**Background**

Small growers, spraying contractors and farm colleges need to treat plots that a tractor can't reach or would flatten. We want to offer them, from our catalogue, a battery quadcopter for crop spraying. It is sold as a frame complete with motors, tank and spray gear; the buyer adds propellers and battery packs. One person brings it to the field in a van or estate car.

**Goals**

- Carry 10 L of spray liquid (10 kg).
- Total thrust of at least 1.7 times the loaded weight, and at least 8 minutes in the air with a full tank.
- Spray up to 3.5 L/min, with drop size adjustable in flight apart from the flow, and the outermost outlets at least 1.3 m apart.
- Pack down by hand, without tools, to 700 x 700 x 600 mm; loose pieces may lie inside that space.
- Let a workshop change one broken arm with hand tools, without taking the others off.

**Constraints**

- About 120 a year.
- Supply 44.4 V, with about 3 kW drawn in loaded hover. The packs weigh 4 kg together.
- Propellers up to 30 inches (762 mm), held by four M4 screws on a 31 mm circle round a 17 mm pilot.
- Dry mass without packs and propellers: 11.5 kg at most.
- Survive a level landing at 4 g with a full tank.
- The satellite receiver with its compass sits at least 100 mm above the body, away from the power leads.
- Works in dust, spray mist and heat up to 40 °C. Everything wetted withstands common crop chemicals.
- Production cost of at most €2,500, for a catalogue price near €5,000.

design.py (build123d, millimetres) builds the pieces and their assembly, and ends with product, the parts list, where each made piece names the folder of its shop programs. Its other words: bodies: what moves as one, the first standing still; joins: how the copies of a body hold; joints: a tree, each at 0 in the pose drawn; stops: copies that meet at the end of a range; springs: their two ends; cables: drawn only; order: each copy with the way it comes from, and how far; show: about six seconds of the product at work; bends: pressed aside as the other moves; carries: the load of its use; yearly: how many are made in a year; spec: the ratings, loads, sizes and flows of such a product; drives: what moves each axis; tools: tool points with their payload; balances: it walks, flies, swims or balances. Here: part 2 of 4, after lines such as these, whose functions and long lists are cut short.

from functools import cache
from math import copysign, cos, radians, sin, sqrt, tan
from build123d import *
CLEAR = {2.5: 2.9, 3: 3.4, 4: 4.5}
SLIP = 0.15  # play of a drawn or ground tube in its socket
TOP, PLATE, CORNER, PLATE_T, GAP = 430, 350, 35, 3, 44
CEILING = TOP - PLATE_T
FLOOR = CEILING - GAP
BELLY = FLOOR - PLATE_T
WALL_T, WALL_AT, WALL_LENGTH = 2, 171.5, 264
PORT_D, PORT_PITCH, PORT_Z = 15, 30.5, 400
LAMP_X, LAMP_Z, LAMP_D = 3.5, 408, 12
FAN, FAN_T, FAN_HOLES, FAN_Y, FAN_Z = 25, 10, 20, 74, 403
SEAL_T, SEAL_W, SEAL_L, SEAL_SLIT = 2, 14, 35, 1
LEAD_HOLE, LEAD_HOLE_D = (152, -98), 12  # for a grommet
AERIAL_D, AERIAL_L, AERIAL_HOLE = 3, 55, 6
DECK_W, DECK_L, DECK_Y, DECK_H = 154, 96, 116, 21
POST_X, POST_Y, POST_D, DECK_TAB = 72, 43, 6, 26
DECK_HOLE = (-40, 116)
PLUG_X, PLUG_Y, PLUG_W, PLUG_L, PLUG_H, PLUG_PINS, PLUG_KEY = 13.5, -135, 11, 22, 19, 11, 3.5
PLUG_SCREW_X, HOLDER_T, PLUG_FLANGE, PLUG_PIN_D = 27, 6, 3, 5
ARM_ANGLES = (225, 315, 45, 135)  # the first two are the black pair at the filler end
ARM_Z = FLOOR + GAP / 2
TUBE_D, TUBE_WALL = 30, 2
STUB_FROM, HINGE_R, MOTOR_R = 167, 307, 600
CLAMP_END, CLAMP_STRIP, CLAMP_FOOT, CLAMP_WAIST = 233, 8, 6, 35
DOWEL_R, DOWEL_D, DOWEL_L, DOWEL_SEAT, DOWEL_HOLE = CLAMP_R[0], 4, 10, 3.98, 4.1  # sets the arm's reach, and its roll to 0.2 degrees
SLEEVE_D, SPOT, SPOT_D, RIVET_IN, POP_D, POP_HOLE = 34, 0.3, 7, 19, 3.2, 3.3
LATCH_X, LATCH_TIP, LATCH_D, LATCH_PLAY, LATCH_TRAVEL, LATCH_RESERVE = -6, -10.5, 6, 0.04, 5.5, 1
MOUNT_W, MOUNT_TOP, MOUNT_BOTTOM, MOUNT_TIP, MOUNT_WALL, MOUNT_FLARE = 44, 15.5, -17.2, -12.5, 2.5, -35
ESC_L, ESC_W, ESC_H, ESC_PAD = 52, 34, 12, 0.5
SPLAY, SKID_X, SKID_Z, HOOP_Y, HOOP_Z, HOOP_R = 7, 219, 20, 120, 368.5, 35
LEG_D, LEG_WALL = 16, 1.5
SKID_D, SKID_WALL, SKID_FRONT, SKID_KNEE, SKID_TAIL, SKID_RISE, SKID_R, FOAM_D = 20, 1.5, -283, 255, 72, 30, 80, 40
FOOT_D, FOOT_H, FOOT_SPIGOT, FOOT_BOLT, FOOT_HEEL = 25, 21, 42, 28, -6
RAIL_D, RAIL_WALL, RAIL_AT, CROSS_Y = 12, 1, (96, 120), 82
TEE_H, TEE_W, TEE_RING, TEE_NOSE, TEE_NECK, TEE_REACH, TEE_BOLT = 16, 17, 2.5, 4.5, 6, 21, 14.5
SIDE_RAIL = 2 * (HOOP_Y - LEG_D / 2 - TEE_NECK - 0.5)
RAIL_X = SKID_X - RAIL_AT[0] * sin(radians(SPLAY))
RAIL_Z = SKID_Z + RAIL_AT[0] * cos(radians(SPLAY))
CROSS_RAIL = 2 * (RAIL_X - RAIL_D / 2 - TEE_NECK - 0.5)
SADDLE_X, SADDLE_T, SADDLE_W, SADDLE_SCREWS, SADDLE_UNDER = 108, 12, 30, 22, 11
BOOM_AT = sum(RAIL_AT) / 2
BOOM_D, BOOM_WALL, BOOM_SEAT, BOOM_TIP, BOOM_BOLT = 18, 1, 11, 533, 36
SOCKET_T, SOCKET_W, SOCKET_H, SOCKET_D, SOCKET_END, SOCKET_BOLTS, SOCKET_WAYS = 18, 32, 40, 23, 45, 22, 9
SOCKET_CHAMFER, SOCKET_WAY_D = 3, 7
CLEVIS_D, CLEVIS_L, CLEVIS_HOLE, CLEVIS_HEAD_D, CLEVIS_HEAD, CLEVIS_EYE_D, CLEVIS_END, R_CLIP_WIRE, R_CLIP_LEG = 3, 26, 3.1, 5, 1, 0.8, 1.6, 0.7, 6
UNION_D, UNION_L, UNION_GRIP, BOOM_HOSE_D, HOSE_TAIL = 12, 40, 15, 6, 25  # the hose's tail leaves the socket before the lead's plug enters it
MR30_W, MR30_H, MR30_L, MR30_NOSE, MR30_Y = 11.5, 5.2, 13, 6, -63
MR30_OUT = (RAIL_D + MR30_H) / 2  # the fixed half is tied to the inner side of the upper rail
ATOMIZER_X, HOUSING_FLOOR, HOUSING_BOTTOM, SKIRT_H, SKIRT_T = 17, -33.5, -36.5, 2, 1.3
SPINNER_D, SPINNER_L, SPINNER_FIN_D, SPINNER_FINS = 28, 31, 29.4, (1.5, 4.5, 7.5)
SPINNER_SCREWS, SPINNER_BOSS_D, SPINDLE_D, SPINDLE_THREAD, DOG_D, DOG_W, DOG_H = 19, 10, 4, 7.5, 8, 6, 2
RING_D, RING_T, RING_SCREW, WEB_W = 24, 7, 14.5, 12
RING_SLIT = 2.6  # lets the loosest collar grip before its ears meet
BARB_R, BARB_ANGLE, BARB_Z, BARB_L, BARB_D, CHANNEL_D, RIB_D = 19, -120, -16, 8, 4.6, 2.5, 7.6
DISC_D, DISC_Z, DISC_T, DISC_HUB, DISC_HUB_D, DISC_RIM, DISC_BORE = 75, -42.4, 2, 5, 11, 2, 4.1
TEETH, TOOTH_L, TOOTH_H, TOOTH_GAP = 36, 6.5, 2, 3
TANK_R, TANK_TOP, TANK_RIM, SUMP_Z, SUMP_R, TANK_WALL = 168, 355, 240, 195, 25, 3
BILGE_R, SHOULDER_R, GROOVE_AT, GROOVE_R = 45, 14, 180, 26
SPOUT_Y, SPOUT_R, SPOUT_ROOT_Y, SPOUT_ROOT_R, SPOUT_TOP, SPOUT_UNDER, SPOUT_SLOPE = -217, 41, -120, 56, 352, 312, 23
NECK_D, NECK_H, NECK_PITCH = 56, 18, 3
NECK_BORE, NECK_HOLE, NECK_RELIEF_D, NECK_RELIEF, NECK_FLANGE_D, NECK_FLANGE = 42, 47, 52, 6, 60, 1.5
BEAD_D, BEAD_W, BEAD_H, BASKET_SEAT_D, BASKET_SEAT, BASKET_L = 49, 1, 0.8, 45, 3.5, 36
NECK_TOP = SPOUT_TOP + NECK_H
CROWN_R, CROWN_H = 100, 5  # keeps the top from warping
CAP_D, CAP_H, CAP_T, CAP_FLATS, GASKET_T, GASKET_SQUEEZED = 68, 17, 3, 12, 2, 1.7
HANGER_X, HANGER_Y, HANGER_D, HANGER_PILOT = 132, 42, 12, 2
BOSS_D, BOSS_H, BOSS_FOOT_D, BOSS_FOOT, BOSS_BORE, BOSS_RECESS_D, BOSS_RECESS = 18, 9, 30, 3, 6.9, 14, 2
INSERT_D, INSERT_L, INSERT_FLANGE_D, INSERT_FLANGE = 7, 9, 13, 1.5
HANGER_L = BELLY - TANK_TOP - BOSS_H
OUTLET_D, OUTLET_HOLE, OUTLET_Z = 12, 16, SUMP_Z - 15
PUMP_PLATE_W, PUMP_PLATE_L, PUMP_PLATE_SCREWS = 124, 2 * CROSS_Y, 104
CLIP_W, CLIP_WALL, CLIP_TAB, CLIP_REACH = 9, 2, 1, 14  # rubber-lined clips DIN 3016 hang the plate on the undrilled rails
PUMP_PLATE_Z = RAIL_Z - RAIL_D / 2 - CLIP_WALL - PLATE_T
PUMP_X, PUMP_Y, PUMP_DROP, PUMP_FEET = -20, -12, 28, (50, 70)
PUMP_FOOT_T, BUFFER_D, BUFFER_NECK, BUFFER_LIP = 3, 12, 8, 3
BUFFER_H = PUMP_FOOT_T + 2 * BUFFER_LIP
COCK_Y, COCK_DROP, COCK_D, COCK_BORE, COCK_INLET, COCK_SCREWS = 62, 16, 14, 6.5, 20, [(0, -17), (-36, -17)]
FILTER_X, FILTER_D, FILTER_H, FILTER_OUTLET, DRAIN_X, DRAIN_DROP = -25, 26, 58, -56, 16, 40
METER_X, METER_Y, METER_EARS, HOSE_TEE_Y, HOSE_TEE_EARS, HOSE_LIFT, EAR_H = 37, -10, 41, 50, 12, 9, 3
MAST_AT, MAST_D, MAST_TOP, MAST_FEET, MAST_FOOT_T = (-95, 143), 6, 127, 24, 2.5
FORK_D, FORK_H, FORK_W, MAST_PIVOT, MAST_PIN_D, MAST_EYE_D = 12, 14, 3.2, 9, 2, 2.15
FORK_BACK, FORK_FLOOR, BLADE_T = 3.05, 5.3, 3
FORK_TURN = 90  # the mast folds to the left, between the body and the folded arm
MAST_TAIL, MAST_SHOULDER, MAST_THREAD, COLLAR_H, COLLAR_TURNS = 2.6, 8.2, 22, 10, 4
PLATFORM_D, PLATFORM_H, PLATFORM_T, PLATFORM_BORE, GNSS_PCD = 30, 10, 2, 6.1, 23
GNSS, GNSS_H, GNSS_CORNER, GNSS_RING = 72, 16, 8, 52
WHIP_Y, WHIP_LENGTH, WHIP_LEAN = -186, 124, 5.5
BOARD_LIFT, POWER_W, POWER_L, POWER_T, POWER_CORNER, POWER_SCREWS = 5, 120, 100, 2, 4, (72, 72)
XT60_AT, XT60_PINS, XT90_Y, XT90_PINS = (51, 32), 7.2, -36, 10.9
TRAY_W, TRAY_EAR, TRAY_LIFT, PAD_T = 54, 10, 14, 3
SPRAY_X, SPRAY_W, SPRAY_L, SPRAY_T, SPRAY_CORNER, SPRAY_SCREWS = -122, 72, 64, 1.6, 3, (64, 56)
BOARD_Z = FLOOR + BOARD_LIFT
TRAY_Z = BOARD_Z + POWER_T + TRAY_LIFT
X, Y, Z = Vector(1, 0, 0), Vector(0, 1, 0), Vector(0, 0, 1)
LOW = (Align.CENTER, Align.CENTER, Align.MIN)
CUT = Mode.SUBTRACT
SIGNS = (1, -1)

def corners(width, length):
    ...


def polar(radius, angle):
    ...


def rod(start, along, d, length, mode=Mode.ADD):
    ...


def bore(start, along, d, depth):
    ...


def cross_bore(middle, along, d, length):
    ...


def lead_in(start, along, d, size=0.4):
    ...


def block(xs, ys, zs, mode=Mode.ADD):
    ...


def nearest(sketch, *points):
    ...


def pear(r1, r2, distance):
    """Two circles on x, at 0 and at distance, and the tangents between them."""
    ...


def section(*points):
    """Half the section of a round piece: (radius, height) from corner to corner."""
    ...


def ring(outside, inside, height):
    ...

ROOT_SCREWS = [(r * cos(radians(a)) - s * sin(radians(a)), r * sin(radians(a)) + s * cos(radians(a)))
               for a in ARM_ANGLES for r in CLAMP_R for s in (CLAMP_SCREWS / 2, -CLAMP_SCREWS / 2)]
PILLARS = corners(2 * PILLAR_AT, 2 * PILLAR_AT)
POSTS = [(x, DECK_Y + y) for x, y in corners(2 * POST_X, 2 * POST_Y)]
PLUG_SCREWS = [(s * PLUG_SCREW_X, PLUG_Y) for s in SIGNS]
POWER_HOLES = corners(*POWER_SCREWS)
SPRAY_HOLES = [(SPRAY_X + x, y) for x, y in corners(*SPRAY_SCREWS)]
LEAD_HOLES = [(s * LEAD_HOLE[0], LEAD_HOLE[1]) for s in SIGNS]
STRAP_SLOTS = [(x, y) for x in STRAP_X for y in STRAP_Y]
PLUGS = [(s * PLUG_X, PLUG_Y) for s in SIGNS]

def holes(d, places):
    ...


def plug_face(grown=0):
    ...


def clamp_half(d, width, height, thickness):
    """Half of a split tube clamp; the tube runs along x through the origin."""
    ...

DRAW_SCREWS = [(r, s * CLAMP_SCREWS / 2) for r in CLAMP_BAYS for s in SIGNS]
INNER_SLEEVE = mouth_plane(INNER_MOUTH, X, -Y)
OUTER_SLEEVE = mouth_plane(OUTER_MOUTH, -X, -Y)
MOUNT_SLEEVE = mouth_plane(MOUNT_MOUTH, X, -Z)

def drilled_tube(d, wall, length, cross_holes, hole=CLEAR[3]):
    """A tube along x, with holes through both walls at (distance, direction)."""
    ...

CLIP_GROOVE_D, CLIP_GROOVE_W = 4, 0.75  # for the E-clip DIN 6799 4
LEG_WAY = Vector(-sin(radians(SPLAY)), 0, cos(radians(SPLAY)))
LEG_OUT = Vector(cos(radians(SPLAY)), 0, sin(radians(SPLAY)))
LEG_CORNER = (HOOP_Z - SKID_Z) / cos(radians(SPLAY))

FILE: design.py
def on_leg(height, side=1):
    point = Vector(SKID_X, 0, SKID_Z) + LEG_WAY * height
    return Vector(side * point.X, 0, point.Z)


def bent_tube(points, radius, outside, inside):
    with BuildLine() as path:
        FilletPolyline(*points, radius=radius)
    with BuildSketch(Plane(path.line @ 0, z_dir=path.line % 0)) as wall:
        Circle(outside / 2)
        Circle(inside / 2, mode=CUT)
    sweep(wall.sketch, path.line)


HOOP_POINTS = [on_leg(FOOT_H), on_leg(LEG_CORNER), on_leg(LEG_CORNER, -1), on_leg(FOOT_H, -1)]
HOOP_HOLES = [(on_leg(FOOT_BOLT, s), Vector(s * LEG_OUT.X, 0, LEG_OUT.Z)) for s in SIGNS] + [(on_leg(height, s), Y) for s in SIGNS for height in RAIL_AT]


@cache
def make_leg_hoop():
    with BuildPart() as part:
        bent_tube(HOOP_POINTS, HOOP_R, LEG_D, LEG_D - 2 * LEG_WALL)
        for middle, along in HOOP_HOLES:
            cross_bore(middle, along, CLEAR[3], LEG_D + 1)
    return part.part


@cache
def make_upper_leg_clamp():
    with BuildPart() as part:
        clamp_half(LEG_D, SADDLE_W, BELLY - HOOP_Z, SADDLE_T)
        for s in SIGNS:
            bore((0, s * SADDLE_SCREWS / 2, 0), Z, 3, BELLY - HOOP_Z)
    return part.part


@cache
def make_lower_leg_clamp():
    with BuildPart() as part:
        clamp_half(LEG_D, SADDLE_W, SADDLE_UNDER, SADDLE_T)
        for s in SIGNS:
            bore((0, s * SADDLE_SCREWS / 2, 0), Z, CLEAR[3], SADDLE_UNDER)
    return part.part


TAIL_WAY = Vector(0, cos(radians(SKID_RISE)), sin(radians(SKID_RISE)))
SKID_POINTS = [Vector(0, SKID_FRONT, 0), Vector(0, SKID_KNEE, 0), Vector(0, SKID_KNEE, 0) + TAIL_WAY * SKID_TAIL]


@cache
def make_skid_tube():
    with BuildPart() as part:
        bent_tube(SKID_POINTS, SKID_R, SKID_D, SKID_D - 2 * SKID_WALL)
        for s in SIGNS:
            cross_bore((0, s * HOOP_Y, 0), X, CLEAR[3], SKID_D + 1)  # level, where a landing bends the wall least
    return part.part


FOAM_BORE, FOAM_SEAM, FOAM_OVER = 0.97 * SKID_D, 1, 2


def notch_foam(*feet):
    """Room for a foot and its bolt at each seam."""
    for y in feet:
        bore((0, y, FOOT_HEEL - 0.5), Z, FOOT_D + 0.5, FOAM_D)
        cross_bore((0, y, 0), X, 10, FOAM_D + 1)


@cache
def make_skid_foam():
    with BuildPart() as part:
        bent_tube([Y * (HOOP_Y + FOAM_SEAM / 2), SKID_POINTS[1], SKID_POINTS[2] + TAIL_WAY * FOAM_OVER], SKID_R, FOAM_D, FOAM_BORE)
        notch_foam(HOOP_Y)
    return part.part


@cache
def make_straight_foam(start, end):
    with BuildPart() as part:
        rod(Y * (start + FOAM_SEAM / 2), Y, FOAM_D, end - start - FOAM_SEAM)
        bore(Y * start, Y, FOAM_BORE, end - start)
        notch_foam(-HOOP_Y, HOOP_Y)
    return part.part


FOOT_PLUG_R = LEG_D / 2 - LEG_WALL - 0.1
FOOT_PROFILE = [(0, FOOT_HEEL), (FOOT_D / 2, FOOT_HEEL), (FOOT_D / 2, FOOT_H - 3), (FOOT_D / 2 - 3, FOOT_H), (FOOT_PLUG_R, FOOT_H),
                (FOOT_PLUG_R, FOOT_SPIGOT - 0.8), (FOOT_PLUG_R - 0.8, FOOT_SPIGOT), (0, FOOT_SPIGOT)]


@cache
def make_foot():
    """Plugs the leg and forks over the skid, whose axis is y."""
    with BuildPart() as part:
        revolve(section(*FOOT_PROFILE), Axis.Z)
        with BuildSketch(Plane.XZ):
            with Locations((0, -SKID_D / 2)):
                SlotOverall(2 * SKID_D, SKID_D + SLIP, rotation=90)
        extrude(amount=FOOT_D, both=True, mode=CUT)
        for z in (0, FOOT_BOLT):
            cross_bore((0, 0, z), X, CLEAR[3], FOOT_D + 1)
    return part.part


def tee(d):
    """A ring round a tube of diameter d on z, with a socket for a rail along x."""
    r = d / 2
    with BuildPart() as part:
        with BuildSketch() as plan:
            add(pear(r + TEE_RING, r - 2, 7.5), rotation=180)
            split(bisect_by=Plane.YZ.offset(-r - TEE_NOSE))
            Rectangle(r + TEE_REACH, TEE_W, align=(Align.MIN, Align.CENTER))
            if 2 * (r + TEE_RING) > TEE_W:
                fillet(nearest(plan.sketch_local, *[(6, s * TEE_W / 2) for s in SIGNS]), 6)
            holes(d + SLIP, [(0, 0)])
        extrude(amount=TEE_H / 2, both=True)
        lead_in((0, 0, TEE_H / 2), -Z, d + SLIP)
        bore((r + TEE_NECK, 0, 0), X, RAIL_D + SLIP, TEE_REACH)
        lead_in((r + TEE_REACH, 0, 0), -X, RAIL_D + SLIP)
        bore((0, 0, 0), -X, CLEAR[3], r + TEE_NOSE)
        bore((0, 0, 0), X, 3, r + TEE_NECK)
        cross_bore((r + TEE_BOLT, 0, 0), Y, CLEAR[3], TEE_W)
    return part.part


@cache
def make_leg_tee():
    return tee(LEG_D)


@cache
def make_cross_tee():
    return tee(RAIL_D)


RAIL_BOLT = TEE_BOLT - TEE_NECK - 0.5
LEVEL = Vector(0, cos(radians(SPLAY)), sin(radians(SPLAY)))
UPPER_RAIL_HOLES = [(RAIL_BOLT, Y), (SIDE_RAIL - RAIL_BOLT, Y), *[((SIDE_RAIL + s * SOCKET_BOLTS) / 2, Z) for s in SIGNS]]
LOWER_RAIL_HOLES = UPPER_RAIL_HOLES + [(SIDE_RAIL / 2 + s * CROSS_Y, LEVEL) for s in SIGNS]
CROSS_RAIL_HOLES = [(x, Z) for x in (RAIL_BOLT, CROSS_RAIL - RAIL_BOLT)]
BOOM_HOLES = [(BOOM_BOLT - BOOM_SEAT, Z)]


@cache
def make_upper_rail():
    return drilled_tube(RAIL_D, RAIL_WALL, SIDE_RAIL, UPPER_RAIL_HOLES)


@cache
def make_lower_rail():
    return drilled_tube(RAIL_D, RAIL_WALL, SIDE_RAIL, LOWER_RAIL_HOLES)


@cache
def make_cross_rail():
    return drilled_tube(RAIL_D, RAIL_WALL, CROSS_RAIL, CROSS_RAIL_HOLES)


PUMP_PLATE_HOLES = corners(PUMP_PLATE_SCREWS, 2 * (CROSS_Y - CLIP_REACH))
FILTER_HOLES, HOSE_HOLE_D = [(x, COCK_Y + y) for x, y in COCK_SCREWS], 10
PUMP_HOLES = [(PUMP_X + x, PUMP_Y + y) for x, y in corners(*PUMP_FEET)]
METER_HOLES = [polar(METER_EARS / 2, a) for a in (-45, 135)]
FITTING_HOLES = [(METER_X + x, METER_Y + y) for x, y in METER_HOLES] + [(METER_X + s * HOSE_TEE_EARS / 2, HOSE_TEE_Y + 12) for s in SIGNS]


@cache
def make_pump_plate():
    with BuildPart() as part:
        with BuildSketch():
            RectangleRounded(PUMP_PLATE_W, PUMP_PLATE_L, 6)
            holes(CLEAR[3], FITTING_HOLES + FILTER_HOLES)
            holes(CLEAR[4], PUMP_PLATE_HOLES + PUMP_HOLES)
            holes(HOSE_HOLE_D, [(0, COCK_Y)])
        extrude(amount=PLATE_T)
    return part.part


# ---------------------------------------------------------------- booms and atomizers
RAIL_PITCH = RAIL_AT[1] - RAIL_AT[0]
BARB_AT = (ATOMIZER_X + BARB_R * cos(radians(BARB_ANGLE)), BARB_R * sin(radians(BARB_ANGLE)))


@cache
def make_boom_socket():
    with BuildPart() as part:
        with BuildSketch(Plane.XZ) as face:
            Rectangle(SOCKET_T, SOCKET_H)
            chamfer(face.vertices(), SOCKET_CHAMFER)
            holes(RAIL_D + SLIP, [(0, s * RAIL_PITCH / 2) for s in SIGNS])
        extrude(amount=SOCKET_W / 2, both=True)
        rod((SOCKET_T / 2, 0, 0), X, SOCKET_D, SOCKET_END - SOCKET_T / 2)
        bore((BOOM_SEAT, 0, 0), X, BOOM_D + SLIP, SOCKET_END)
        lead_in((SOCKET_END, 0, 0), -X, BOOM_D + SLIP)
        cross_bore((BOOM_BOLT, 0, 0), Z, CLEVIS_HOLE, SOCKET_D)
        with BuildSketch(Plane.YZ.offset(BOOM_SEAT)):  # the way for hose and lead passes the lead's MR30 plug
            SlotCenterToCenter(SOCKET_WAYS, SOCKET_WAY_D)
        extrude(amount=-BOOM_SEAT - SOCKET_T / 2, mode=CUT)
        for s in SIGNS:
            lead_in((0, SOCKET_W / 2, s * RAIL_PITCH / 2), -Y, RAIL_D + SLIP)
            cross_bore((0, s * SOCKET_BOLTS / 2, 0), Z, CLEAR[3], SOCKET_H)
            bore((BOOM_BOLT, 0, s * (SOCKET_D / 2 - SPOT)), Z * s, SPOT_D, 2)
    return part.part


@cache
def make_boom():
    return drilled_tube(BOOM_D, BOOM_WALL, BOOM_TIP - BOOM_SEAT, BOOM_HOLES, CLEVIS_HOLE)


@cache
def make_atomizer_housing():
    """Carries the motor in the open air, and leads the liquid past it on to the disc."""
    axis, floor = (ATOMIZER_X, 0), HOUSING_FLOOR - HOUSING_BOTTOM
    with BuildPart() as part:
        with BuildSketch(Plane.YZ):  # pinch collar on the boom, and the web down to the floor
            Circle(RING_D / 2)
            with Locations((0, RING_SCREW - 3)):
                RectangleRounded(9, 14, 1.5)
            Rectangle(WEB_W, -HOUSING_BOTTOM, align=(Align.CENTER, Align.MAX))
            holes(BOOM_D + 0.2, [(0, 0)])
            Rectangle(RING_SLIT, RING_D, align=(Align.CENTER, Align.MIN), mode=CUT)
        extrude(amount=-RING_T)
        cross_bore((-RING_T / 2, 0, RING_SCREW), Y, CLEAR[3], RING_D)
        with BuildSketch(Plane((*axis, HOUSING_BOTTOM))):  # the rib that holds the channel
            with BuildLine(mode=Mode.PRIVATE) as path:
                CenterArc((0, 0), BARB_R, 180, 180 + BARB_ANGLE)
            SlotArc(path.wire(), RIB_D)
        extrude(amount=BARB_Z - HOUSING_BOTTOM)
        rod((*axis, HOUSING_BOTTOM), Z, 2 * BARB_R - RIB_D + 0.6, floor)
        with Locations((*BARB_AT, BARB_Z)):  # barb for the 4 x 6 hose
            Cylinder(BARB_D / 2, BARB_L / 2, align=LOW)
            with Locations((0, 0, BARB_L / 2)):
                Cone(BARB_D / 2 + 0.3, BARB_D / 2 - 0.2, BARB_L / 2, align=LOW)
        bore((*BARB_AT, HOUSING_BOTTOM), Z, CHANNEL_D, BARB_Z + BARB_L - HOUSING_BOTTOM)
        bore((*axis, HOUSING_BOTTOM), Z, SPINNER_BOSS_D + 0.3, floor)
        for s in SIGNS:
            bore((ATOMIZER_X, s * SPINNER_SCREWS / 2, HOUSING_BOTTOM), Z, CLEAR[3], floor)
        with Locations((*axis, HOUSING_BOTTOM - SKIRT_H)):  # the skirt keeps the liquid from the shaft
            add(ring(SPINNER_D, SPINNER_D - 2 * SKIRT_T, SKIRT_H))
    return part.part


@cache
def make_spray_disc():
    vanes = DISC_D / 2 - DISC_RIM
    with BuildPart() as part:
        Cylinder(DISC_D / 2, DISC_T, align=LOW)
        Cylinder(DISC_HUB_D / 2, DISC_HUB, align=LOW)
        block((-DISC_HUB_D, DISC_HUB_D), (-DOG_W / 2, DOG_W / 2), (DISC_HUB - DOG_H, DISC_HUB), CUT)  # takes the flats of the shaft's collar
        with BuildSketch(Plane.XY.offset(DISC_T)):
            Circle(vanes)
            Circle(vanes - TOOTH_L, mode=CUT)
            with PolarLocations(vanes - TOOTH_L / 2, TEETH):
                Rectangle(TOOTH_L + 2, TOOTH_GAP, mode=CUT)
        extrude(amount=TOOTH_H)
        bore((0, 0, 0), Z, DISC_BORE, DISC_HUB)
    return part.part


# ---------------------------------------------------------------- tank
@cache
def tank_body(inset):
    """The tank's outside, or with its wall as the inset the room in it."""
    with BuildPart() as part:
        with BuildSketch(Plane.XZ) as bowl:
            side = [(SUMP_R, SUMP_Z), (TANK_R, TANK_RIM), (TANK_R, TANK_TOP)]
            Polygon(*side, *[(-r, z) for r, z in side[::-1]], align=None)
            with BuildLine():
                crown = ThreePointArc((-CROWN_R, TANK_TOP), (0, TANK_TOP + CROWN_H), (CROWN_R, TANK_TOP))
                Line(crown @ 0, crown @ 1)
            make_face()
            for (r, z), radius in zip([*side, (CROWN_R, TANK_TOP)], (30, BILGE_R, SHOULDER_R, 40)):
                fillet(nearest(bowl.sketch_local, (r, z), (-r, z)), radius)
            if inset:
                offset(amount=-inset)
            split(bisect_by=Plane.YZ)
        revolve(axis=Axis.Z)
        with BuildPart(mode=Mode.PRIVATE) as spout:
            with BuildSketch(Plane.XY.offset(SUMP_Z)):
                with Locations((0, SPOUT_Y)):
                    add(pear(SPOUT_R - inset, SPOUT_ROOT_R - inset, SPOUT_ROOT_Y - SPOUT_Y), rotation=90)
            extrude(amount=SPOUT_TOP - SUMP_Z - inset)
            split(bisect_by=Plane((0, SPOUT_Y, SPOUT_UNDER), z_dir=(0, tan(radians(SPOUT_SLOPE)), 1)).offset(inset))
            ends = spout.faces().filter_by(GeomType.PLANE).filter_by(lambda f: abs(f.normal_at().Z) > 0.5)
            fillet(ends.edges(), 10 - inset)
        add(spout.part)
        fillet(part.edges(Select.NEW), 10 + inset)
        with PolarLocations(GROOVE_AT, 4, 45):
            Cylinder(GROOVE_R + inset, 3 * TANK_TOP, mode=CUT)
        fillet(part.edges(Select.NEW), 8 - inset)
    return part.part


@cache
def make_tank():
    with BuildPart() as part:
        add(tank_body(0))
        add(tank_body(TANK_WALL), mode=CUT)
        bore((0, SPOUT_Y, SPOUT_TOP), -Z, NECK_HOLE, 2 * TANK_WALL)
        bore((0, 0, SUMP_Z), Z, OUTLET_HOLE, 2 * TANK_WALL)
    return part.part


BOSS_PROFILE = [(0, 0), (BOSS_FOOT_D / 2, 0), (BOSS_FOOT_D / 2, BOSS_FOOT), (BOSS_D / 2, BOSS_FOOT + 2), (BOSS_D / 2, BOSS_H), (0, BOSS_H)]


@cache
def make_tank_boss():
    """Spin-welded in a jig on to the tank's unbroken roof, over the flange of its insert."""
    with BuildPart() as part:
        revolve(section(*BOSS_PROFILE), Axis.Z)
        bore((0, 0, 0), Z, BOSS_BORE, BOSS_H)
        bore((0, 0, 0), Z, BOSS_RECESS_D, BOSS_RECESS)
    return part.part


BEAD_IN, BEAD_OUT = (BEAD_D - BEAD_W) / 2, (BEAD_D + BEAD_W) / 2
NECK_PROFILE = [(NECK_HOLE / 2 - 0.6, -TANK_WALL), (NECK_HOLE / 2 - 0.1, 0.5 - TANK_WALL), (NECK_HOLE / 2 - 0.1, 0), (NECK_FLANGE_D / 2, 0),
                (NECK_FLANGE_D / 2, NECK_FLANGE), (NECK_RELIEF_D / 2, NECK_FLANGE), (NECK_RELIEF_D / 2, NECK_RELIEF), (NECK_D / 2, NECK_RELIEF),
                (NECK_D / 2, NECK_H - BEAD_H - 1.5), (NECK_D / 2 - 1.5, NECK_H - BEAD_H), (BEAD_OUT + BEAD_H, NECK_H - BEAD_H), (BEAD_OUT, NECK_H)]
NECK_MOUTH = [(BEAD_IN, NECK_H), (BASKET_SEAT_D / 2, NECK_H - 1.5), (BASKET_SEAT_D / 2, NECK_H - BASKET_SEAT), (NECK_BORE / 2, NECK_H - BASKET_SEAT),
              (NECK_BORE / 2, -TANK_WALL)]


@cache
def make_filler_neck():
    """Spin-welded on to the spout by its flange, whose underside is z = 0. A narrow bead on the rim seals at a hand's torque."""
    with BuildPart() as part:
        revolve(section(*NECK_PROFILE, *NECK_MOUTH), Axis.Z)
    return part.part


CAP_RELIEF_D, CAP_RELIEF = NECK_D + 1, 1.5 * NECK_PITCH
CAP_STEM_D, CAP_VENT_D, CAP_VENTS = 3, 2, [(s * 4.2, 0) for s in SIGNS]
CAP_PROFILE = [(0, 0), (CAP_D / 2, 0), (CAP_D / 2, CAP_H - 2), (CAP_D / 2 - 2, CAP_H), (0, CAP_H)]


@cache
def make_filler_cap():
    """z = 0 is its rim."""
    with BuildPart() as part:
        revolve(section(*CAP_PROFILE), Axis.Z)
        with BuildSketch():
            RegularPolygon(CAP_D / 2 - 1, CAP_FLATS, major_radius=False)
        extrude(amount=CAP_H, mode=Mode.INTERSECT)
        bore((0, 0, 0), Z, NECK_D, CAP_H - CAP_T)
        bore((0, 0, CAP_H - CAP_T), -Z, CAP_RELIEF_D, CAP_RELIEF)
        bore((0, 0, 0), Z, CAP_STEM_D, CAP_H)
        for x, y in CAP_VENTS:
            bore((x, y, 0), Z, CAP_VENT_D, CAP_H)
    return part.part


@cache
def make_cap_gasket():
    return ring(CAP_RELIEF_D + 0.4, NECK_BORE, GASKET_T)


@cache
def make_tank_spacer():
    with BuildPart() as part:
        add(ring(HANGER_D, CLEAR[4], HANGER_L))
        bore((0, 0, 0), Z, INSERT_D + 0.2, HANGER_PILOT)
    return part.part


# ---------------------------------------------------------------- mast
@cache
def make_mast_base():
    with BuildPart() as part:
        with BuildSketch() as cross:
            for turn in (45, -45):
                SlotCenterToCenter(MAST_FEET * sqrt(2), 7.6, rotation=turn)
            fillet(cross.vertices().sort_by_distance((0, 0, 0))[:4], 3.2)
            Circle(FORK_D / 2)
            holes(CLEAR[3], corners(MAST_FEET, MAST_FEET))
        extrude(amount=MAST_FOOT_T)
        Cylinder(FORK_D / 2, FORK_H, align=LOW)
        with BuildSketch(Plane.XZ.offset(FORK_BACK)):  # the fork opens to +y
            with Locations((0, FORK_H)):
                SlotOverall(2 * (FORK_H - FORK_FLOOR), FORK_W, rotation=90)
        extrude(amount=-FORK_D, mode=CUT)
        cross_bore((0, 0, MAST_PIVOT), X, MAST_PIN_D, FORK_D)
    return part.part


MAST_LENGTH = MAST_TOP - MAST_PIVOT - PLATFORM_T
MAST_PROFILE = [(0, -MAST_TAIL), (MAST_D / 2 - 1.8, -MAST_TAIL), (MAST_D / 2, 1.8 - MAST_TAIL), (MAST_D / 2, MAST_LENGTH - 0.7),
                (MAST_D / 2 - 0.7, MAST_LENGTH), (0, MAST_LENGTH)]


@cache
def make_mast_rod():
    """Its origin is the pivot."""
    with BuildPart() as part:
        revolve(section(*MAST_PROFILE), Axis.Z)
        for s in SIGNS:
            block((s * BLADE_T / 2, s * MAST_D), (-MAST_D, MAST_D), (-MAST_TAIL, MAST_SHOULDER), CUT)
        cross_bore((0, 0, 0), X, MAST_EYE_D, MAST_D)
    return part.part


COLLAR_PROFILE = [(0, 0), (FORK_D / 2 - 0.5, 0), (FORK_D / 2, 0.5), (FORK_D / 2, COLLAR_H - 0.5), (FORK_D / 2 - 0.5, COLLAR_H), (0, COLLAR_H)]
PLATFORM_PROFILE = [(0, 0), (4.5, 0), (5, 0.5), (5, PLATFORM_H - 5), (8, PLATFORM_H - PLATFORM_T), (PLATFORM_D / 2, PLATFORM_H - PLATFORM_T),
                    (PLATFORM_D / 2, PLATFORM_H), (0, PLATFORM_H)]
GNSS_SCREWS = [polar(GNSS_PCD / 2, a) for a in range(90, 450, 120)]


@cache
def make_mast_collar():
    with BuildPart() as part:
        revolve(section(*COLLAR_PROFILE), Axis.Z)
        bore((0, 0, 0), Z, MAST_D, COLLAR_H)
    return part.part


@cache
def make_mast_platform():
    with BuildPart() as part:
        revolve(section(*PLATFORM_PROFILE), Axis.Z)
        bore((0, 0, 0), Z, PLATFORM_BORE, PLATFORM_H - PLATFORM_T)
        for x, y in GNSS_SCREWS:
            bore((x, y, 0), Z, CLEAR[2.5], PLATFORM_H)
    return part.part


# ---------------------------------------------------------------- boards
QUADRANTS = [(-1, -1), (1, -1), (1, 1), (-1, 1)]
ARM_SOCKETS = [Location((i * XT60_AT[0], j * XT60_AT[1], 0), (0, 0, 90 - 90 * i)) for i, j in QUADRANTS]
MAIN_SOCKETS = [Location((x, XT90_Y, 0), (0, 0, -90)) for x, _ in PLUGS]


@cache
def make_distribution_board():
    with BuildPart() as part:
        with BuildSketch():
            RectangleRounded(POWER_W, POWER_L, POWER_CORNER)
            holes(3.2, POWER_HOLES)
            for sockets, pins, d in ((ARM_SOCKETS, XT60_PINS, 2.7), (MAIN_SOCKETS, XT90_PINS, 3.8)):
                with Locations(*sockets):
                    holes(d, [(0, s * pins / 2) for s in SIGNS])
        extrude(amount=POWER_T)
    return part.part


@cache
def make_spray_board():
    with BuildPart() as part:
        with BuildSketch():
            RectangleRounded(SPRAY_W, SPRAY_L, SPRAY_CORNER)
            holes(3.2, corners(*SPRAY_SCREWS))
        extrude(amount=SPRAY_T)
    return part.part


# ---------------------------------------------------------------- bought units
def hexagon(across_flats, z, height, mode=Mode.ADD):
    with BuildSketch(Plane.XY.offset(z)) as plan:
        RegularPolygon(across_flats / 2, 6, major_radius=False)
    extrude(plan.sketch, height, mode=mode)


def case(width, length, height, radius=3, z=0):
    with BuildSketch(Plane.XY.offset(z)) as plan:
        RectangleRounded(width, length, radius)
    extrude(plan.sketch, height)


@cache
def make_button_screw(d, length):
    head, height, key = {2.5: (4.7, 1.4, 1.5), 3: (5.7, 1.65, 2), 4: (7.6, 2.2, 2.5)}[d]
    with BuildPart() as part:
        with BuildSketch(Plane.XZ):
            with BuildLine():
                Polyline((0.3 * head, height), (0, height), (0, -length), (d / 2, -length), (d / 2, 0), (head / 2, 0), (head / 2, 0.15 * height))
                RadiusArc((head / 2, 0.15 * height), (0.3 * head, height), -0.6 * head)
            make_face()
        revolve(axis=Axis.Z)
        hexagon(key, 0.3 * height, height, CUT)
    return part.part


@cache
def make_cap_screw(d, length):
    head, key = {3: (5.5, 2.5), 4: (7, 3)}[d]
    with BuildPart() as part:
        Cylinder(head / 2, d, align=LOW)
        rod((0, 0, 0), -Z, d, length)
        hexagon(key, 0.45 * d, d, CUT)
    return part.part


@cache
def make_lock_nut(d):
    flats, body, height = {2.5: (5, 2, 2.75), 3: (5.5, 2.4, 4), 4: (7, 3.2, 5)}[d]
    with BuildPart() as part:
        hexagon(flats, 0, body)
        Cylinder(0.47 * flats, height, align=LOW)
        bore((0, 0, 0), Z, d, height)
    return part.part


@cache
def make_blind_rivet(wall):
    grip = (SLEEVE_D - TUBE_D) / 2 + wall
    with BuildPart() as part:
        revolve(section((0.9, 0.9), (2, 0.8), (3.2, 0.2), (3.2, 0), (POP_D / 2, 0), (POP_D / 2, -grip), (2.6, -grip), (2.6, -grip - 1),
                        (1.6, -grip - 2.2), (0, -grip - 2.2), (0, -1), (0.9, -1)), Axis.Z)
    return part.part

@cache
def make_dowel():
    with BuildPart() as part:
        Cylinder(DOWEL_D / 2, DOWEL_L, align=LOW)
        chamfer(part.edges().filter_by(GeomType.CIRCLE), 0.3)
    return part.part


@cache
def make_ring(outside, inside, height):
    return ring(outside, inside, height)


@cache
def make_e_clip():
    with BuildPart() as part:
        add(ring(9, CLIP_GROOVE_D, 0.7))
        block((0, 5), (-1.7, 1.7), (0, 0.7), CUT)
    return part.part


@cache
def make_clevis_pin():
    with BuildPart() as part:
        rod((0, 0, 0), -Z, CLEVIS_D, CLEVIS_L)
        Cylinder(CLEVIS_HEAD_D / 2, CLEVIS_HEAD, align=LOW)
        rims = part.edges().filter_by(GeomType.CIRCLE).sort_by(Axis.Z)
        chamfer([rims[0], rims[-1]], 0.5)
        cross_bore((0, 0, CLEVIS_END - CLEVIS_L), X, CLEVIS_EYE_D, CLEVIS_D)
    return part.part


@cache
def make_r_clip():
    """Its straight leg lies on x, through a pin on z. Drawn free: the pin spreads the bowed leg by 0.2."""
    with BuildPart() as part:
        with BuildLine() as path:
            FilletPolyline((R_CLIP_LEG, 0), (-12, 0), (-12, 4.5), (-8, 4.5), (-2.2, 0.8), (0, 1.8), (2.2, 0.8), (5, 2.3), radius=1.5)
        with BuildSketch(Plane.YZ.offset(R_CLIP_LEG)):
            Circle(R_CLIP_WIRE / 2)
        sweep(path=path.line)
    return part.part


@cache
def make_standoff():
    with BuildPart() as part:
        hexagon(5.5, 0, TRAY_LIFT)
        bore((0, 0, 0), Z, 3, TRAY_LIFT)
    return part.part


@cache
def make_tank_insert():
    with BuildPart() as part:
        Cylinder(INSERT_D / 2, INSERT_L, align=LOW)
        chamfer(part.edges().sort_by(Axis.Z)[-1], 0.3)
        rod((0, 0, 0), -Z, INSERT_FLANGE_D, INSERT_FLANGE)
        bore((0, 0, INSERT_L), -Z, 4, INSERT_L + INSERT_FLANGE)
    return part.part


@cache
def make_skid_plug():
    with BuildPart() as part:
        revolve(section((0, -12), (SKID_D / 2 - SKID_WALL - 0.5, -12), (SKID_D / 2 - SKID_WALL + 0.3, -10), (SKID_D / 2 - SKID_WALL + 0.3, 0),
                        (SKID_D / 2, 0), (SKID_D / 2, 4), (0, 4)), Axis.Z)
        fillet(part.edges().filter_by(GeomType.CIRCLE).sort_by(Axis.Z)[-1], 2.5)
    return part.part


@cache
def make_cable_tie(d, lead):
    """Round a tube on z, and the lead that lies along it on the +x side."""
    with BuildPart() as part:
        with BuildSketch():
            add(pear(d / 2 + 1, lead / 2 + 1.3, (d + lead) / 2 + 0.2))
            with Locations((0, -d / 2 - 2.4)):
                Rectangle(4, 4)
            add(pear(d / 2, lead / 2 + 0.3, (d + lead) / 2 + 0.2), mode=CUT)
        extrude(amount=3.6)
    return part.part


@cache
def make_rail_tie():
    """Round a rail on z, and the MR30 socket that lies flat on its +x side."""
    with BuildPart() as part:
        with BuildSketch():
            for band, mode in ((1, Mode.ADD), (0, CUT)):
                Circle(RAIL_D / 2 + band, mode=mode)
                Rectangle(MR30_OUT, RAIL_D + 2 * band, align=(Align.MIN, Align.CENTER), mode=mode)
                with Locations((MR30_OUT, 0)):
                    RectangleRounded(MR30_H + 2 * band, RAIL_D + 2 * band, 0.25 + band, mode=mode)
            with Locations((MR30_OUT, -RAIL_D / 2 - 2.4)):
                Rectangle(4, 4)
        extrude(amount=1.8, both=True)
    return part.part


@cache
def make_battery_plug():
    """XT90; z = 0 is the underside of the top plate."""
    with BuildPart() as part:
        extrude(plug_face(1.5), -PLUG_FLANGE, dir=Z)
        extrude(plug_face(), PLATE_T + PLUG_H, dir=Z)
        extrude(Pos(0, 0, PLATE_T + PLUG_H) * plug_face(-1), -12, dir=Z, mode=CUT)
        for s in SIGNS:
            rod((0, s * PLUG_PINS / 2, -12), Z, PLUG_PIN_D, 32)
    return part.part


def connector_body(start, end, width, height, axis, mode=Mode.ADD, minus=-1):
    """Chamfered on the side of y that has the minus pole."""
    with BuildSketch(Plane.YZ.offset(start)) as face:
        with Locations((0, axis)):
            Rectangle(width, height)
        chamfer([corner for corner in face.vertices() if corner.X * minus > 0], height / 4)
    extrude(face.sketch, end - start, mode=mode)


def connector_pins(pitch, d, axis, reach):
    for s in SIGNS:
        rod((0, s * pitch / 2, -POWER_T - 1.5), Z, d, POWER_T + 1.5 + axis + d / 2)
        rod((0, s * pitch / 2, axis), X, d - 0.4, reach)


@cache
def make_arm_socket():
    with BuildPart() as part:
        connector_pins(XT60_PINS, 2.6, 4.1, 3)
        connector_body(2, 8, 15.6, 8.2, 4.1)
        connector_body(8, 15.4, 13.4, 6, 4.1)
    return part.part


@cache
def make_arm_plug():
    with BuildPart() as part:
        connector_body(8, 26, 15.6, 8.2, 4.1)
        connector_body(8, 15.4, 13.36, 5.96, 4.1, CUT)
    return part.part


@cache
def make_main_socket():
    with BuildPart() as part:
        connector_pins(XT90_PINS, 3.7, 5.2, 5)
        connector_body(4, 24.6, 20.8, 10.4, 5.2, minus=1)
        connector_body(14.6, 24.6, 18.56, 8.16, 5.2, CUT, minus=1)
    return part.part


@cache
def make_main_plug():
    with BuildPart() as part:
        connector_body(14.6, 24.6, 18.6, 8.2, 5.2, minus=1)
        connector_body(24.6, 38, 20.8, 10.4, 5.2, minus=1)
    return part.part


@cache
def make_disc_socket():
    with BuildPart() as part:
        connector_body(-MR30_L, 0, MR30_W, MR30_H, 0)
        connector_body(0, MR30_NOSE, MR30_W - 1.2, MR30_H - 1.2, 0)
        chamfer(part.faces().sort_by(Axis.X)[-1].edges(), 0.5)
    return part.part


@cache
def make_disc_plug():
    with BuildPart() as part:
        connector_body(0, MR30_L, MR30_W, MR30_H, 0)
        connector_body(0, MR30_NOSE, MR30_W - 1.24, MR30_H - 1.24, 0, CUT)
    return part.part


@cache
def make_fan():
    with BuildPart() as part:
        with BuildSketch():
            RectangleRounded(FAN, FAN, 2)
            holes(FAN - 2, [(0, 0)])
            holes(2.8, corners(FAN_HOLES, FAN_HOLES))
        extrude(amount=FAN_T)
        Cylinder(6, FAN_T, align=LOW)
        for turn in (0, 90):
            with Locations(Location((0, 0, 0), (0, 0, turn))):
                Box(FAN - 1, 1.6, 1.2, align=LOW)
        for k in range(5):
            with Locations(Rot(0, 0, 72 * k) * Pos(8, 0, 5.5) * Rot(45, 0, 0)):
                Box(5.4, 6.5, 0.6)
    return part.part


@cache
def make_speed_controller():
    with BuildPart() as part:
        case(ESC_L, ESC_W, ESC_H, 2)
        with Locations((14, 0, ESC_H)), GridLocations(4, 0, 5, 1):
            Box(2, ESC_W, 6, mode=CUT)
    return part.part


@cache
def make_thermal_pad():
    with BuildPart() as part:
        case(ESC_L - 2, ESC_W - 2, ESC_PAD, 1)
    return part.part


@cache
def make_flight_controller():
    with BuildPart() as part:
        case(40, 54, 15)
        for s in SIGNS:
            block((-16, 16), (s * 18, s * 27), (9, 15), CUT)
            with Locations((0, s * 22.5, 9)), GridLocations(3.6, 0, 8, 1):
                Box(2.6, 7, 3, align=LOW)
    return part.part


@cache
def make_module(width, length, height, ribs=0):
    with BuildPart() as part:
        case(width, length, height)
        if ribs:
            with Locations((0, 0, height)), GridLocations(0, length / (ribs + 1), 1, ribs):
                Box(width, 2, 6, mode=CUT)
    return part.part


RADIO_AT = (-72, -153)
WHIP_AT = Vector(-3 * PORT_PITCH, WHIP_Y, PORT_Z)


@cache
def make_telemetry_radio():
    with BuildPart() as part:
        case(56, 30, 24)
        rod((WHIP_AT.X - RADIO_AT[0], -15, PORT_Z - FLOOR), -Y, 6.35, 11)  # SMA jack, 1/4-36
    return part.part


@cache
def make_whip_antenna():
    """Its origin is the knuckle."""
    with BuildPart() as part:
        rod((0, 0, 0), Y, 9.5, 13)
        Sphere(5)
        with Locations(Rot(0, WHIP_LEAN, 0)):
            Cone(4.6, 3, WHIP_LENGTH, align=LOW)
        bore((0, 13, 0), -Y, 6.35, 6)
    return part.part


@cache
def make_status_lamp():
    with BuildPart() as part:
        Cylinder(7, 11, align=LOW)
        rod((0, 0, 0), -Z, LAMP_D, 14)
    return part.part


@cache
def make_lamp_lens():
    with BuildPart() as part:
        Cone(6, 4.5, 2, align=LOW)
    return part.part


@cache
def make_lamp_nut():
    with BuildPart() as part:
        hexagon(18, 0, 6)
        bore((0, 0, 0), Z, LAMP_D, 6)
    return part.part


@cache
def make_gnss_receiver():
    with BuildPart() as part:
        with BuildSketch() as plan:
            Rectangle(GNSS, GNSS)
            chamfer(plan.vertices(), GNSS_CORNER)
            fillet(plan.vertices(), 6)
        extrude(amount=GNSS_H)
        chamfer(part.faces().sort_by(Axis.Z)[-1].edges(), 2.5)
        for d in (GNSS_RING, 8):
            with Locations((0, 0, GNSS_H - 0.8)):
                add(ring(d + 1.5, d - 1.5, 1), mode=CUT)
        block((-14, 2), (-33, -25), (-7, 0))  # socket of its lead
        block((22, 32), (-32, -24), (-12, 0))  # spare socket
        for x, y in GNSS_SCREWS:
            bore((x, y, 0), Z, 2.5, 5)
    return part.part


@cache
def make_lead_grommet():
    inside, groove, lip = (LEAD_HOLE_D / 2 + step for step in (-1.5, 0.1, 2))
    with BuildPart() as part:
        revolve(section((inside, -1.5), (lip, -1.5), (lip, 0), (groove, 0), (groove, PLATE_T), (lip, PLATE_T), (lip, PLATE_T + 1.5), (inside, PLATE_T + 1.5)), Axis.Z)
    return part.part


@cache
def make_receiver_aerial():
    """z = 0 is the underside of the bottom plate."""
    stem, groove = AERIAL_D / 2, AERIAL_HOLE / 2 + 0.1
    with BuildPart() as part:
        revolve(section((0, -AERIAL_L), (stem, -AERIAL_L), (stem, -5), (groove + 0.4, 0), (groove, 0), (groove, PLATE_T), (groove + 1.5, PLATE_T),
                        (groove + 1.5, PLATE_T + 2), (0, PLATE_T + 2)), Axis.Z)
    return part.part


@cache
def make_tank_grommet():
    """Drawn free: the tank and the strainer squeeze its wall by a sixth."""
    inside, outside = OUTLET_D / 2 - 0.2, OUTLET_HOLE / 2 + 0.2
    with BuildPart() as part:
        revolve(section((inside, -2), (11, -2), (11, 0), (outside, 0), (outside, TANK_WALL), (outside + 1, TANK_WALL),
                        (outside - 0.7, TANK_WALL + 3), (inside, TANK_WALL + 3)), Axis.Z)
    return part.part


@cache
def make_filler_basket():
    """Hangs by its rim, whose underside is z = 0. Its windows are drawn without their mesh"""
    rim, top, bottom = BASKET_SEAT_D / 2 - 0.2, NECK_BORE / 2 - 0.5, NECK_BORE / 2 - 3
    with BuildPart() as part:
        revolve(section((0, -BASKET_L), (bottom, -BASKET_L), (top, 0), (rim, 0), (rim, 1.5), (top - 1.2, 1.5), (bottom - 1.2, 1.2 - BASKET_L), (0, 1.2 - BASKET_L)), Axis.Z)
        with Locations((0, 0, 3 - BASKET_L)), PolarLocations(top, 6):
            Box(12, 12, BASKET_L - 8, align=LOW, mode=CUT)
    return part.part


@cache
def make_vent_valve():
    """An umbrella under the cap's air holes: air comes in, and no liquid goes out. z = 0 is the seat."""
    stem = CAP_STEM_D / 2 + 0.1
    with BuildPart() as part:
        revolve(section((0, -1.8), (3, -1.6), (7, -0.5), (7, 0), (stem, 0), (stem, CAP_T), (stem + 0.5, CAP_T), (stem - 0.4, CAP_T + 1), (0, CAP_T + 1)), Axis.Z)
    return part.part


@cache
def make_outlet_strainer():
    """An elbow with a barb for the suction hose, and a slotted thimble in the tank; z = 0 is the sump's underside."""
    drop = OUTLET_Z - SUMP_Z
    with BuildPart() as part:
        rod((0, 0, drop - 6), Z, OUTLET_D, 28 - drop)
        rod((0, 0, -2), -Z, 17, 2)
        with Locations((0, 0, TANK_WALL + 3)):  # the barb that keeps it in the grommet
            Cone(OUTLET_D / 2 + 0.6, OUTLET_D / 2, 2, align=LOW)
        rod((0, 0, drop), Y, 9, 22)
        bore((0, 0, drop - 4), Z, 8, 24 - drop)
        bore((0, 0, drop), Y, 6.5, 22)
        for z in range(9, 20, 3):
            for s in SIGNS:
                block((-7, 7), (s * 1, s * 7), (z, z + 1.5), CUT)
    return part.part


PUMP_PORT_X, PUMP_PORT_Y, PUMP_SWITCH_X = -72, 42, -117


@cache
def make_pump():
    """Its axis is x; the origin lies under the middle of its foot."""
    with BuildPart() as part:
        rod((-50, 0, 0), X, 48, 96)
        chamfer(part.edges().sort_by(Axis.X)[-1], 4)
        with BuildSketch(Plane.YZ.offset(-50)):
            RectangleRounded(58, 52, 12)
        extrude(amount=-40)
        with BuildSketch(Plane.YZ.offset(-90)):
            RectangleRounded(42, 38, 5)
        extrude(amount=PUMP_SWITCH_X + 90)
        rod((PUMP_PORT_X, 9 - PUMP_PORT_Y, 0), Y, 15, 2 * PUMP_PORT_Y - 18)
        rod((PUMP_PORT_X, -PUMP_PORT_Y, 0), Y, 9, 2 * PUMP_PORT_Y)
        rod((PUMP_PORT_X, 4 - PUMP_PORT_Y, 0), Z, 7, 16)
        bore((PUMP_PORT_X, 2 - PUMP_PORT_Y, 0), Y, 6, 2 * PUMP_PORT_Y)
        bore((PUMP_PORT_X, 4 - PUMP_PORT_Y, 0), Z, 4, 16)
        for y, z in corners(46, 40):
            rod((-90, y, z), -X, 5.5, 2)
        with BuildSketch(Plane.XY.offset(PUMP_DROP - BUFFER_LIP)):
            RectangleRounded(PUMP_FEET[0] + 14, PUMP_FEET[1] + 14, 6)
            holes(BUFFER_NECK, corners(*PUMP_FEET))
            with Locations(*corners(PUMP_FEET[0], PUMP_FEET[1] + BUFFER_NECK)):  # the rubber feet are buttoned in from the side
                Rectangle(BUFFER_NECK - 1, BUFFER_NECK, mode=CUT)
        extrude(amount=-PUMP_FOOT_T)
        bore((-46, 0, 0), X, 29, 82)
        bore((-60, 0, 0), X, 6.04, 106)
    return part.part


@cache
def make_pump_rotor():
    with BuildPart() as part:
        rod((-59.9, 0, 0), X, 6, 105.9)
        rod((-30, 0, 0), X, 28, 50)
        rod((20, 0, 0), X, 14, 15.9)
        rod((-44, 0, 1.5), X, 16, 8)
    return part.part


@cache
def make_pump_foot():
    inside, neck, lip = 2.1, BUFFER_NECK / 2 + 0.1, BUFFER_D / 2
    with BuildPart() as part:
        revolve(section((inside, 0), (lip, 0), (lip, BUFFER_LIP), (neck, BUFFER_LIP), (neck, BUFFER_H - BUFFER_LIP), (lip, BUFFER_H - BUFFER_LIP), (lip, BUFFER_H),
                        (inside, BUFFER_H)), Axis.Z)
    return part.part


@cache
def make_rail_clip():
    """Round a rail on x; its tab points to -y."""
    outside = RAIL_D / 2 + CLIP_WALL
    with BuildPart() as part:
        with BuildSketch(Plane.XY.offset(-outside)):
            Rectangle(CLIP_W, CLIP_REACH, align=(Align.CENTER, Align.MAX))
            with Locations((0, -CLIP_REACH)):
                Circle(CLIP_W / 2)
                Circle(CLEAR[4] / 2, mode=CUT)
        extrude(amount=CLIP_TAB)
        rod((-CLIP_W / 2, 0, 0), X, 2 * outside, CLIP_W)
        cross_bore((0, 0, 0), X, RAIL_D, CLIP_W)
    return part.part


@cache
def make_line_filter():
    """A cock, and behind it the screen in its bowl; z = 0 is the underside of the pump plate. Head and screw bowl as one piece"""
    hub, half = Vector(0, 0, -COCK_DROP), COCK_D / 2 + 4
    with BuildPart() as part:
        block((FILTER_X - 16, half), (-22, half), (-EAR_H, 0))
        block((-half, DRAIN_X + 5), (-half, half), (-COCK_DROP - half, 0))
        rod((FILTER_X, 0, 0), -Z, FILTER_D + 4, COCK_DROP + half)
        rod((FILTER_X, 0, 0), -Z, FILTER_D, FILTER_H)
        ways = ((hub, Z, COCK_DROP + COCK_INLET), (hub, -X, -FILTER_OUTLET), (hub + X * DRAIN_X, -Z, DRAIN_DROP - COCK_DROP))
        for start, along, length in ways:
            rod(start, along, 9, length)
        for start, along, length in (*ways, (hub, X, DRAIN_X + 2)):
            bore(start, along, COCK_BORE, length)
        bore((FILTER_X, 0, -8), -Z, FILTER_D - 4, FILTER_H - 10)
        bore(hub - Y * (half - 2), Y, COCK_D + 0.04, 2 * (half - 2))
        bore(hub, Y, 8.04, half)
        for x, y in COCK_SCREWS:
            bore((x, y, 0), -Z, CLEAR[3], EAR_H)
    return part.part


@cache
def make_cock_plug():
    """Its elbow joins the tank to the filter, to the drain, or to neither."""
    hub, half = Vector(0, 0, -COCK_DROP), COCK_D / 2 + 1.95
    with BuildPart() as part:
        rod(hub - Y * half, Y, COCK_D, 2 * half)
        rod(hub, Y, 8, 30)
        with BuildSketch(Plane(hub + Y * 30, -X, Y)):
            add(pear(6, 3.5, 26))
        extrude(amount=6)
        with Locations(hub):
            Sphere(COCK_BORE / 2 + 0.2, mode=CUT)
        for along in (Z, -X):
            bore(hub, along, COCK_BORE, COCK_D)
    return part.part


@cache
def make_flow_meter():
    with BuildPart() as part:
        with BuildSketch():
            SlotCenterToCenter(METER_EARS, 8, rotation=-45)
            holes(CLEAR[3], METER_HOLES)
        extrude(amount=EAR_H)
        Cylinder(16, 20, align=LOW)
        rod((0, -28, HOSE_LIFT), Y, 7, 56)
        cross_bore((0, 0, HOSE_LIFT), Y, 4.5, 56)
    return part.part


@cache
def make_hose_tee():
    with BuildPart() as part:
        with BuildSketch(), Locations((0, 10)):
            RectangleRounded(HOSE_TEE_EARS + 8, 12, 3)
            holes(CLEAR[3], [(s * HOSE_TEE_EARS / 2, 2) for s in SIGNS])
        extrude(amount=EAR_H)
        block((-8, 8), (-7, 7), (0, 16))
        rod((-22, 0, HOSE_LIFT), X, 9, 44)
        rod((-30, 0, HOSE_LIFT), X, 5, 60)
        rod((0, 0, HOSE_LIFT), -Y, 7, 18)
        cross_bore((0, 0, HOSE_LIFT), X, 3, 60)
        bore((0, 0, HOSE_LIFT), -Y, 4.5, 18)
    return part.part


@cache
def make_hose_union():
    """Pressing the collar at either end frees the hose there."""
    with BuildPart() as part:
        Cylinder(UNION_D / 2 - 1, UNION_L, align=LOW)
        rod((0, 0, 3), Z, UNION_D, UNION_L - 6)
        bore((0, 0, 0), Z, BOOM_HOSE_D - 2, UNION_L)
        for z, along in ((0, Z), (UNION_L, -Z)):
            bore((0, 0, z), along, BOOM_HOSE_D, UNION_GRIP)
    return part.part


@cache
def make_disc_motor():
    with BuildPart() as part:
        Cylinder(SPINNER_D / 2, SPINNER_L, align=LOW)
        chamfer(part.edges().sort_by(Axis.Z)[-1], 1.5)
        for z in SPINNER_FINS:
            rod((0, 0, z), Z, SPINNER_FIN_D, 1.4)
        rod((0, 0, SPINNER_L), Z, 7, 1.5)  # gland of the leads
        rod((0, 0, 0), -Z, SPINNER_BOSS_D, 2)  # seat of the shaft seal
        bore((0, 0, -2), Z, SPINDLE_D + 0.02, SPINNER_L)
        bore((0, 0, 5), Z, 12.4, SPINNER_L - 9)
        for s in SIGNS:
            bore((0, s * SPINNER_SCREWS / 2, 0), Z, 3, 6)
    return part.part


SPINDLE_TIP, DOG_Z = DISC_Z - HOUSING_FLOOR - SPINDLE_THREAD, DISC_Z + DISC_HUB - DOG_H - HOUSING_FLOOR


@cache
def make_disc_motor_rotor():
    with BuildPart() as part:
        with BuildSketch(Plane.XY.offset(DOG_Z)):
            Circle(DOG_D / 2)
            Rectangle(DOG_D + 1, DOG_W - 0.1, mode=Mode.INTERSECT)
        extrude(amount=DOG_H + 1)
        rod((0, 0, SPINDLE_TIP), Z, SPINDLE_D, SPINNER_L - 2.5 - SPINDLE_TIP)
        rod((0, 0, 5.1), Z, 11.8, SPINNER_L - 9.2)
    return part.part


# ---------------------------------------------------------------- places
def at(point, way=Z, x=None):
    return (Plane(point, x, way) if x is not None else Plane(point, z_dir=way)).location


def on(frames, *places):
    return [frame * place for frame in frames for place in places]


def level(points, z, way=Z):
    return [at((x, y, z), way) for x, y in points]


ARMS = [Location((0, 0, ARM_Z), (0, 0, angle)) for angle in ARM_ANGLES]
HINGES = on(ARMS, Pos(HINGE_R, 0, 0))
MOUNTS = on(ARMS, Pos(MOTOR_R, 0, 0))
MOTORS = on(MOUNTS, Pos(0, 0, MOUNT_TOP))
LATCHES = on(HINGES, at((LATCH_X, LATCH_TIP, 0), -Y))
SLEEVES = {"Stub": on(HINGES, INNER_SLEEVE.location), "Hinge": on(HINGES, OUTER_SLEEVE.location), "Mount": on(MOUNTS, MOUNT_SLEEVE.location)}
HEAD_SIDE = {"Stub": -1, "Hinge": 1, "Mount": 1}
SIDES = [Rot(0, 0, 0), Rot(0, 0, 180)]
LEGS = on(SIDES, at(on_leg(0), LEG_WAY, LEG_OUT))
FEET = [LEGS[0] * Pos(0, -HOOP_Y, 0), LEGS[1] * Pos(0, HOOP_Y, 0), LEGS[0] * Pos(0, HOOP_Y, 0), LEGS[1] * Pos(0, -HOOP_Y, 0)]
TEES = [foot * Location((0, 0, height), (0, 0, turn)) for foot, turn in zip(FEET, (90, -90, -90, 90)) for height in RAIL_AT[::-1]]
CROSS_TEES = on(SIDES, *[at((RAIL_X, s * CROSS_Y, RAIL_Z), -Y * s, -X) for s in SIGNS])
CROSS_BOLTS = corners(2 * (RAIL_X - RAIL_D / 2 - TEE_BOLT), 2 * CROSS_Y)
SKIDS = [Location((s * SKID_X, 0, SKID_Z), (0, -s * SPLAY, 0)) for s in SIGNS]
BOOMS = on(LEGS, Pos(0, 0, BOOM_AT))
BOOM_PINS = on(BOOMS, at((BOOM_BOLT, 0, SOCKET_D / 2 - SPOT), Z, Y))
DISC_PLUGS = [boom * at((-MR30_OUT, s * MR30_Y, RAIL_PITCH / 2), -X, Y * s) for boom, s in zip(BOOMS, SIGNS)]
TIPS = on(BOOMS, Pos(BOOM_TIP, 0, 0))
SPINNERS = on(TIPS, Pos(ATOMIZER_X, 0, HOUSING_FLOOR))
FANS = [at((i * (WALL_AT - WALL_T / 2), j * FAN_Y, FAN_Z), -X * i, Y) for i in SIGNS for j in SIGNS]
FAN_SCREWS = corners(FAN_HOLES, FAN_HOLES)
MAST = Pos(*MAST_AT, TOP)
FORK = MAST * Rot(0, 0, FORK_TURN)
PUMP = Pos(PUMP_X, PUMP_Y, PUMP_PLATE_Z - PUMP_DROP)
FILTER = Pos(0, COCK_Y, PUMP_PLATE_Z)
POWER = Pos(0, 0, BOARD_Z + POWER_T)
LAMP = at((LAMP_X, -WALL_AT - WALL_T / 2, LAMP_Z), -Y)
CONTROLLER_Z = TRAY_Z + WALL_T + PAD_T
CAP_Z = NECK_TOP + GASKET_SQUEEZED + CAP_T - CAP_H
LEAD_D, TIE_Z = 3.2, 70
TIES = [foot * Location((0, 0, height), (0, 0, 180)) for foot in FEET[:2] for height in (150, 220, 300)]

PLACES = {
    "Bottom plate": [Pos(0, 0, BELLY)],
    "Top plate": [Pos(0, 0, CEILING)],
    "Front wall": [at((0, WALL_T / 2 - WALL_AT, FLOOR), -Y, X)],
    "Rear wall": [at((0, WALL_T / 2 + WALL_AT, FLOOR), -Y, X)],
    "Side wall": on(SIDES, at((WALL_AT - WALL_T / 2, 0, FLOOR), X, Y)),
    "Front mat": [at((0, -WALL_AT - WALL_T / 2, FLOOR), -Y, X)],
    "Rear mat": [at((0, WALL_AT + WALL_T / 2, FLOOR), Y, -X)],
    "Side mat": on(SIDES, at((WALL_AT + WALL_T / 2, 0, FLOOR), X, Y)),
    "Deck mat": [at((0, DECK_Y + s * (POST_Y + WALL_T / 2), TOP), Y * s, -X * s) for s in SIGNS],
    "Strap seal": [Pos(x, y, CEILING - SEAL_T) for x, y in STRAP_SLOTS],
    "Pillar": level(PILLARS, FLOOR),
    "Lower pillar screw": level(PILLARS, BELLY, -Z),
    "Upper pillar screw": level(PILLARS, TOP),
    "Lower root clamp": on(ARMS, Rot(180, 0, 0)),
    "Upper root clamp": ARMS,
    "Root dowel": on(ARMS, Pos(DOWEL_R, 0, -GAP / 2)),
    "Root clamp screw": on(ARMS, *level(DRAW_SCREWS, CLAMP_STRIP)),
    "Lower root screw": level(ROOT_SCREWS, BELLY, -Z),
    "Upper root screw": level(ROOT_SCREWS, TOP),
    "Lead grommet": level(LEAD_HOLES, BELLY),
    "Deck grommet": level([DECK_HOLE], CEILING),
    "Fan": FANS,
    "Fan screw": on(FANS, *level(FAN_SCREWS, -WALL_T, -Z)),
    "Fan nut": on(FANS, *level(FAN_SCREWS, FAN_T)),
    "Status lamp": [LAMP],
    "Lamp lens": [LAMP * Pos(0, 0, 11)],
    "Lamp nut": [LAMP * at((0, 0, -WALL_T), -Z)],
    "Deck": [Pos(0, DECK_Y, TOP + DECK_H)],
    "Deck long wall": [at((0, DECK_Y + s * POST_Y + WALL_T / 2, TOP), -Y, X) for s in SIGNS],
    "Deck short wall": [at((s * POST_X - WALL_T / 2, DECK_Y, TOP), X, Y) for s in SIGNS],
    "Deck post": level(POSTS, TOP),
    "Lower post screw": level(POSTS, CEILING, -Z),
    "Deck screw": level(POSTS, TOP + DECK_H + WALL_T),
    "Battery plug": [Pos(x, y, CEILING) for x, y in PLUGS],
    "Plug holder": [Pos(0, PLUG_Y, CEILING - HOLDER_T)],
    "Holder screw": level(PLUG_SCREWS, TOP),
    "Holder post": level(PLUG_SCREWS, FLOOR),
    "Lower holder screw": level(PLUG_SCREWS, BELLY, -Z),
    "Distribution board": [Pos(0, 0, BOARD_Z)],
    "Arm socket": on([POWER], *ARM_SOCKETS),
    "Arm plug": on([POWER], *ARM_SOCKETS),
    "Main socket": on([POWER], *MAIN_SOCKETS),
    "Main plug": on([POWER], *MAIN_SOCKETS),
    "Spray board": [Pos(SPRAY_X, 0, BOARD_Z)],
    "Board spacer": level(POWER_HOLES + SPRAY_HOLES, FLOOR),
    "Board screw": level(POWER_HOLES + SPRAY_HOLES, BELLY, -Z),
    "Board nut": level(SPRAY_HOLES, BOARD_Z + SPRAY_T),
    "Tray standoff": level(POWER_HOLES, BOARD_Z + POWER_T),
    "Controller tray": [Pos(0, 0, TRAY_Z)],
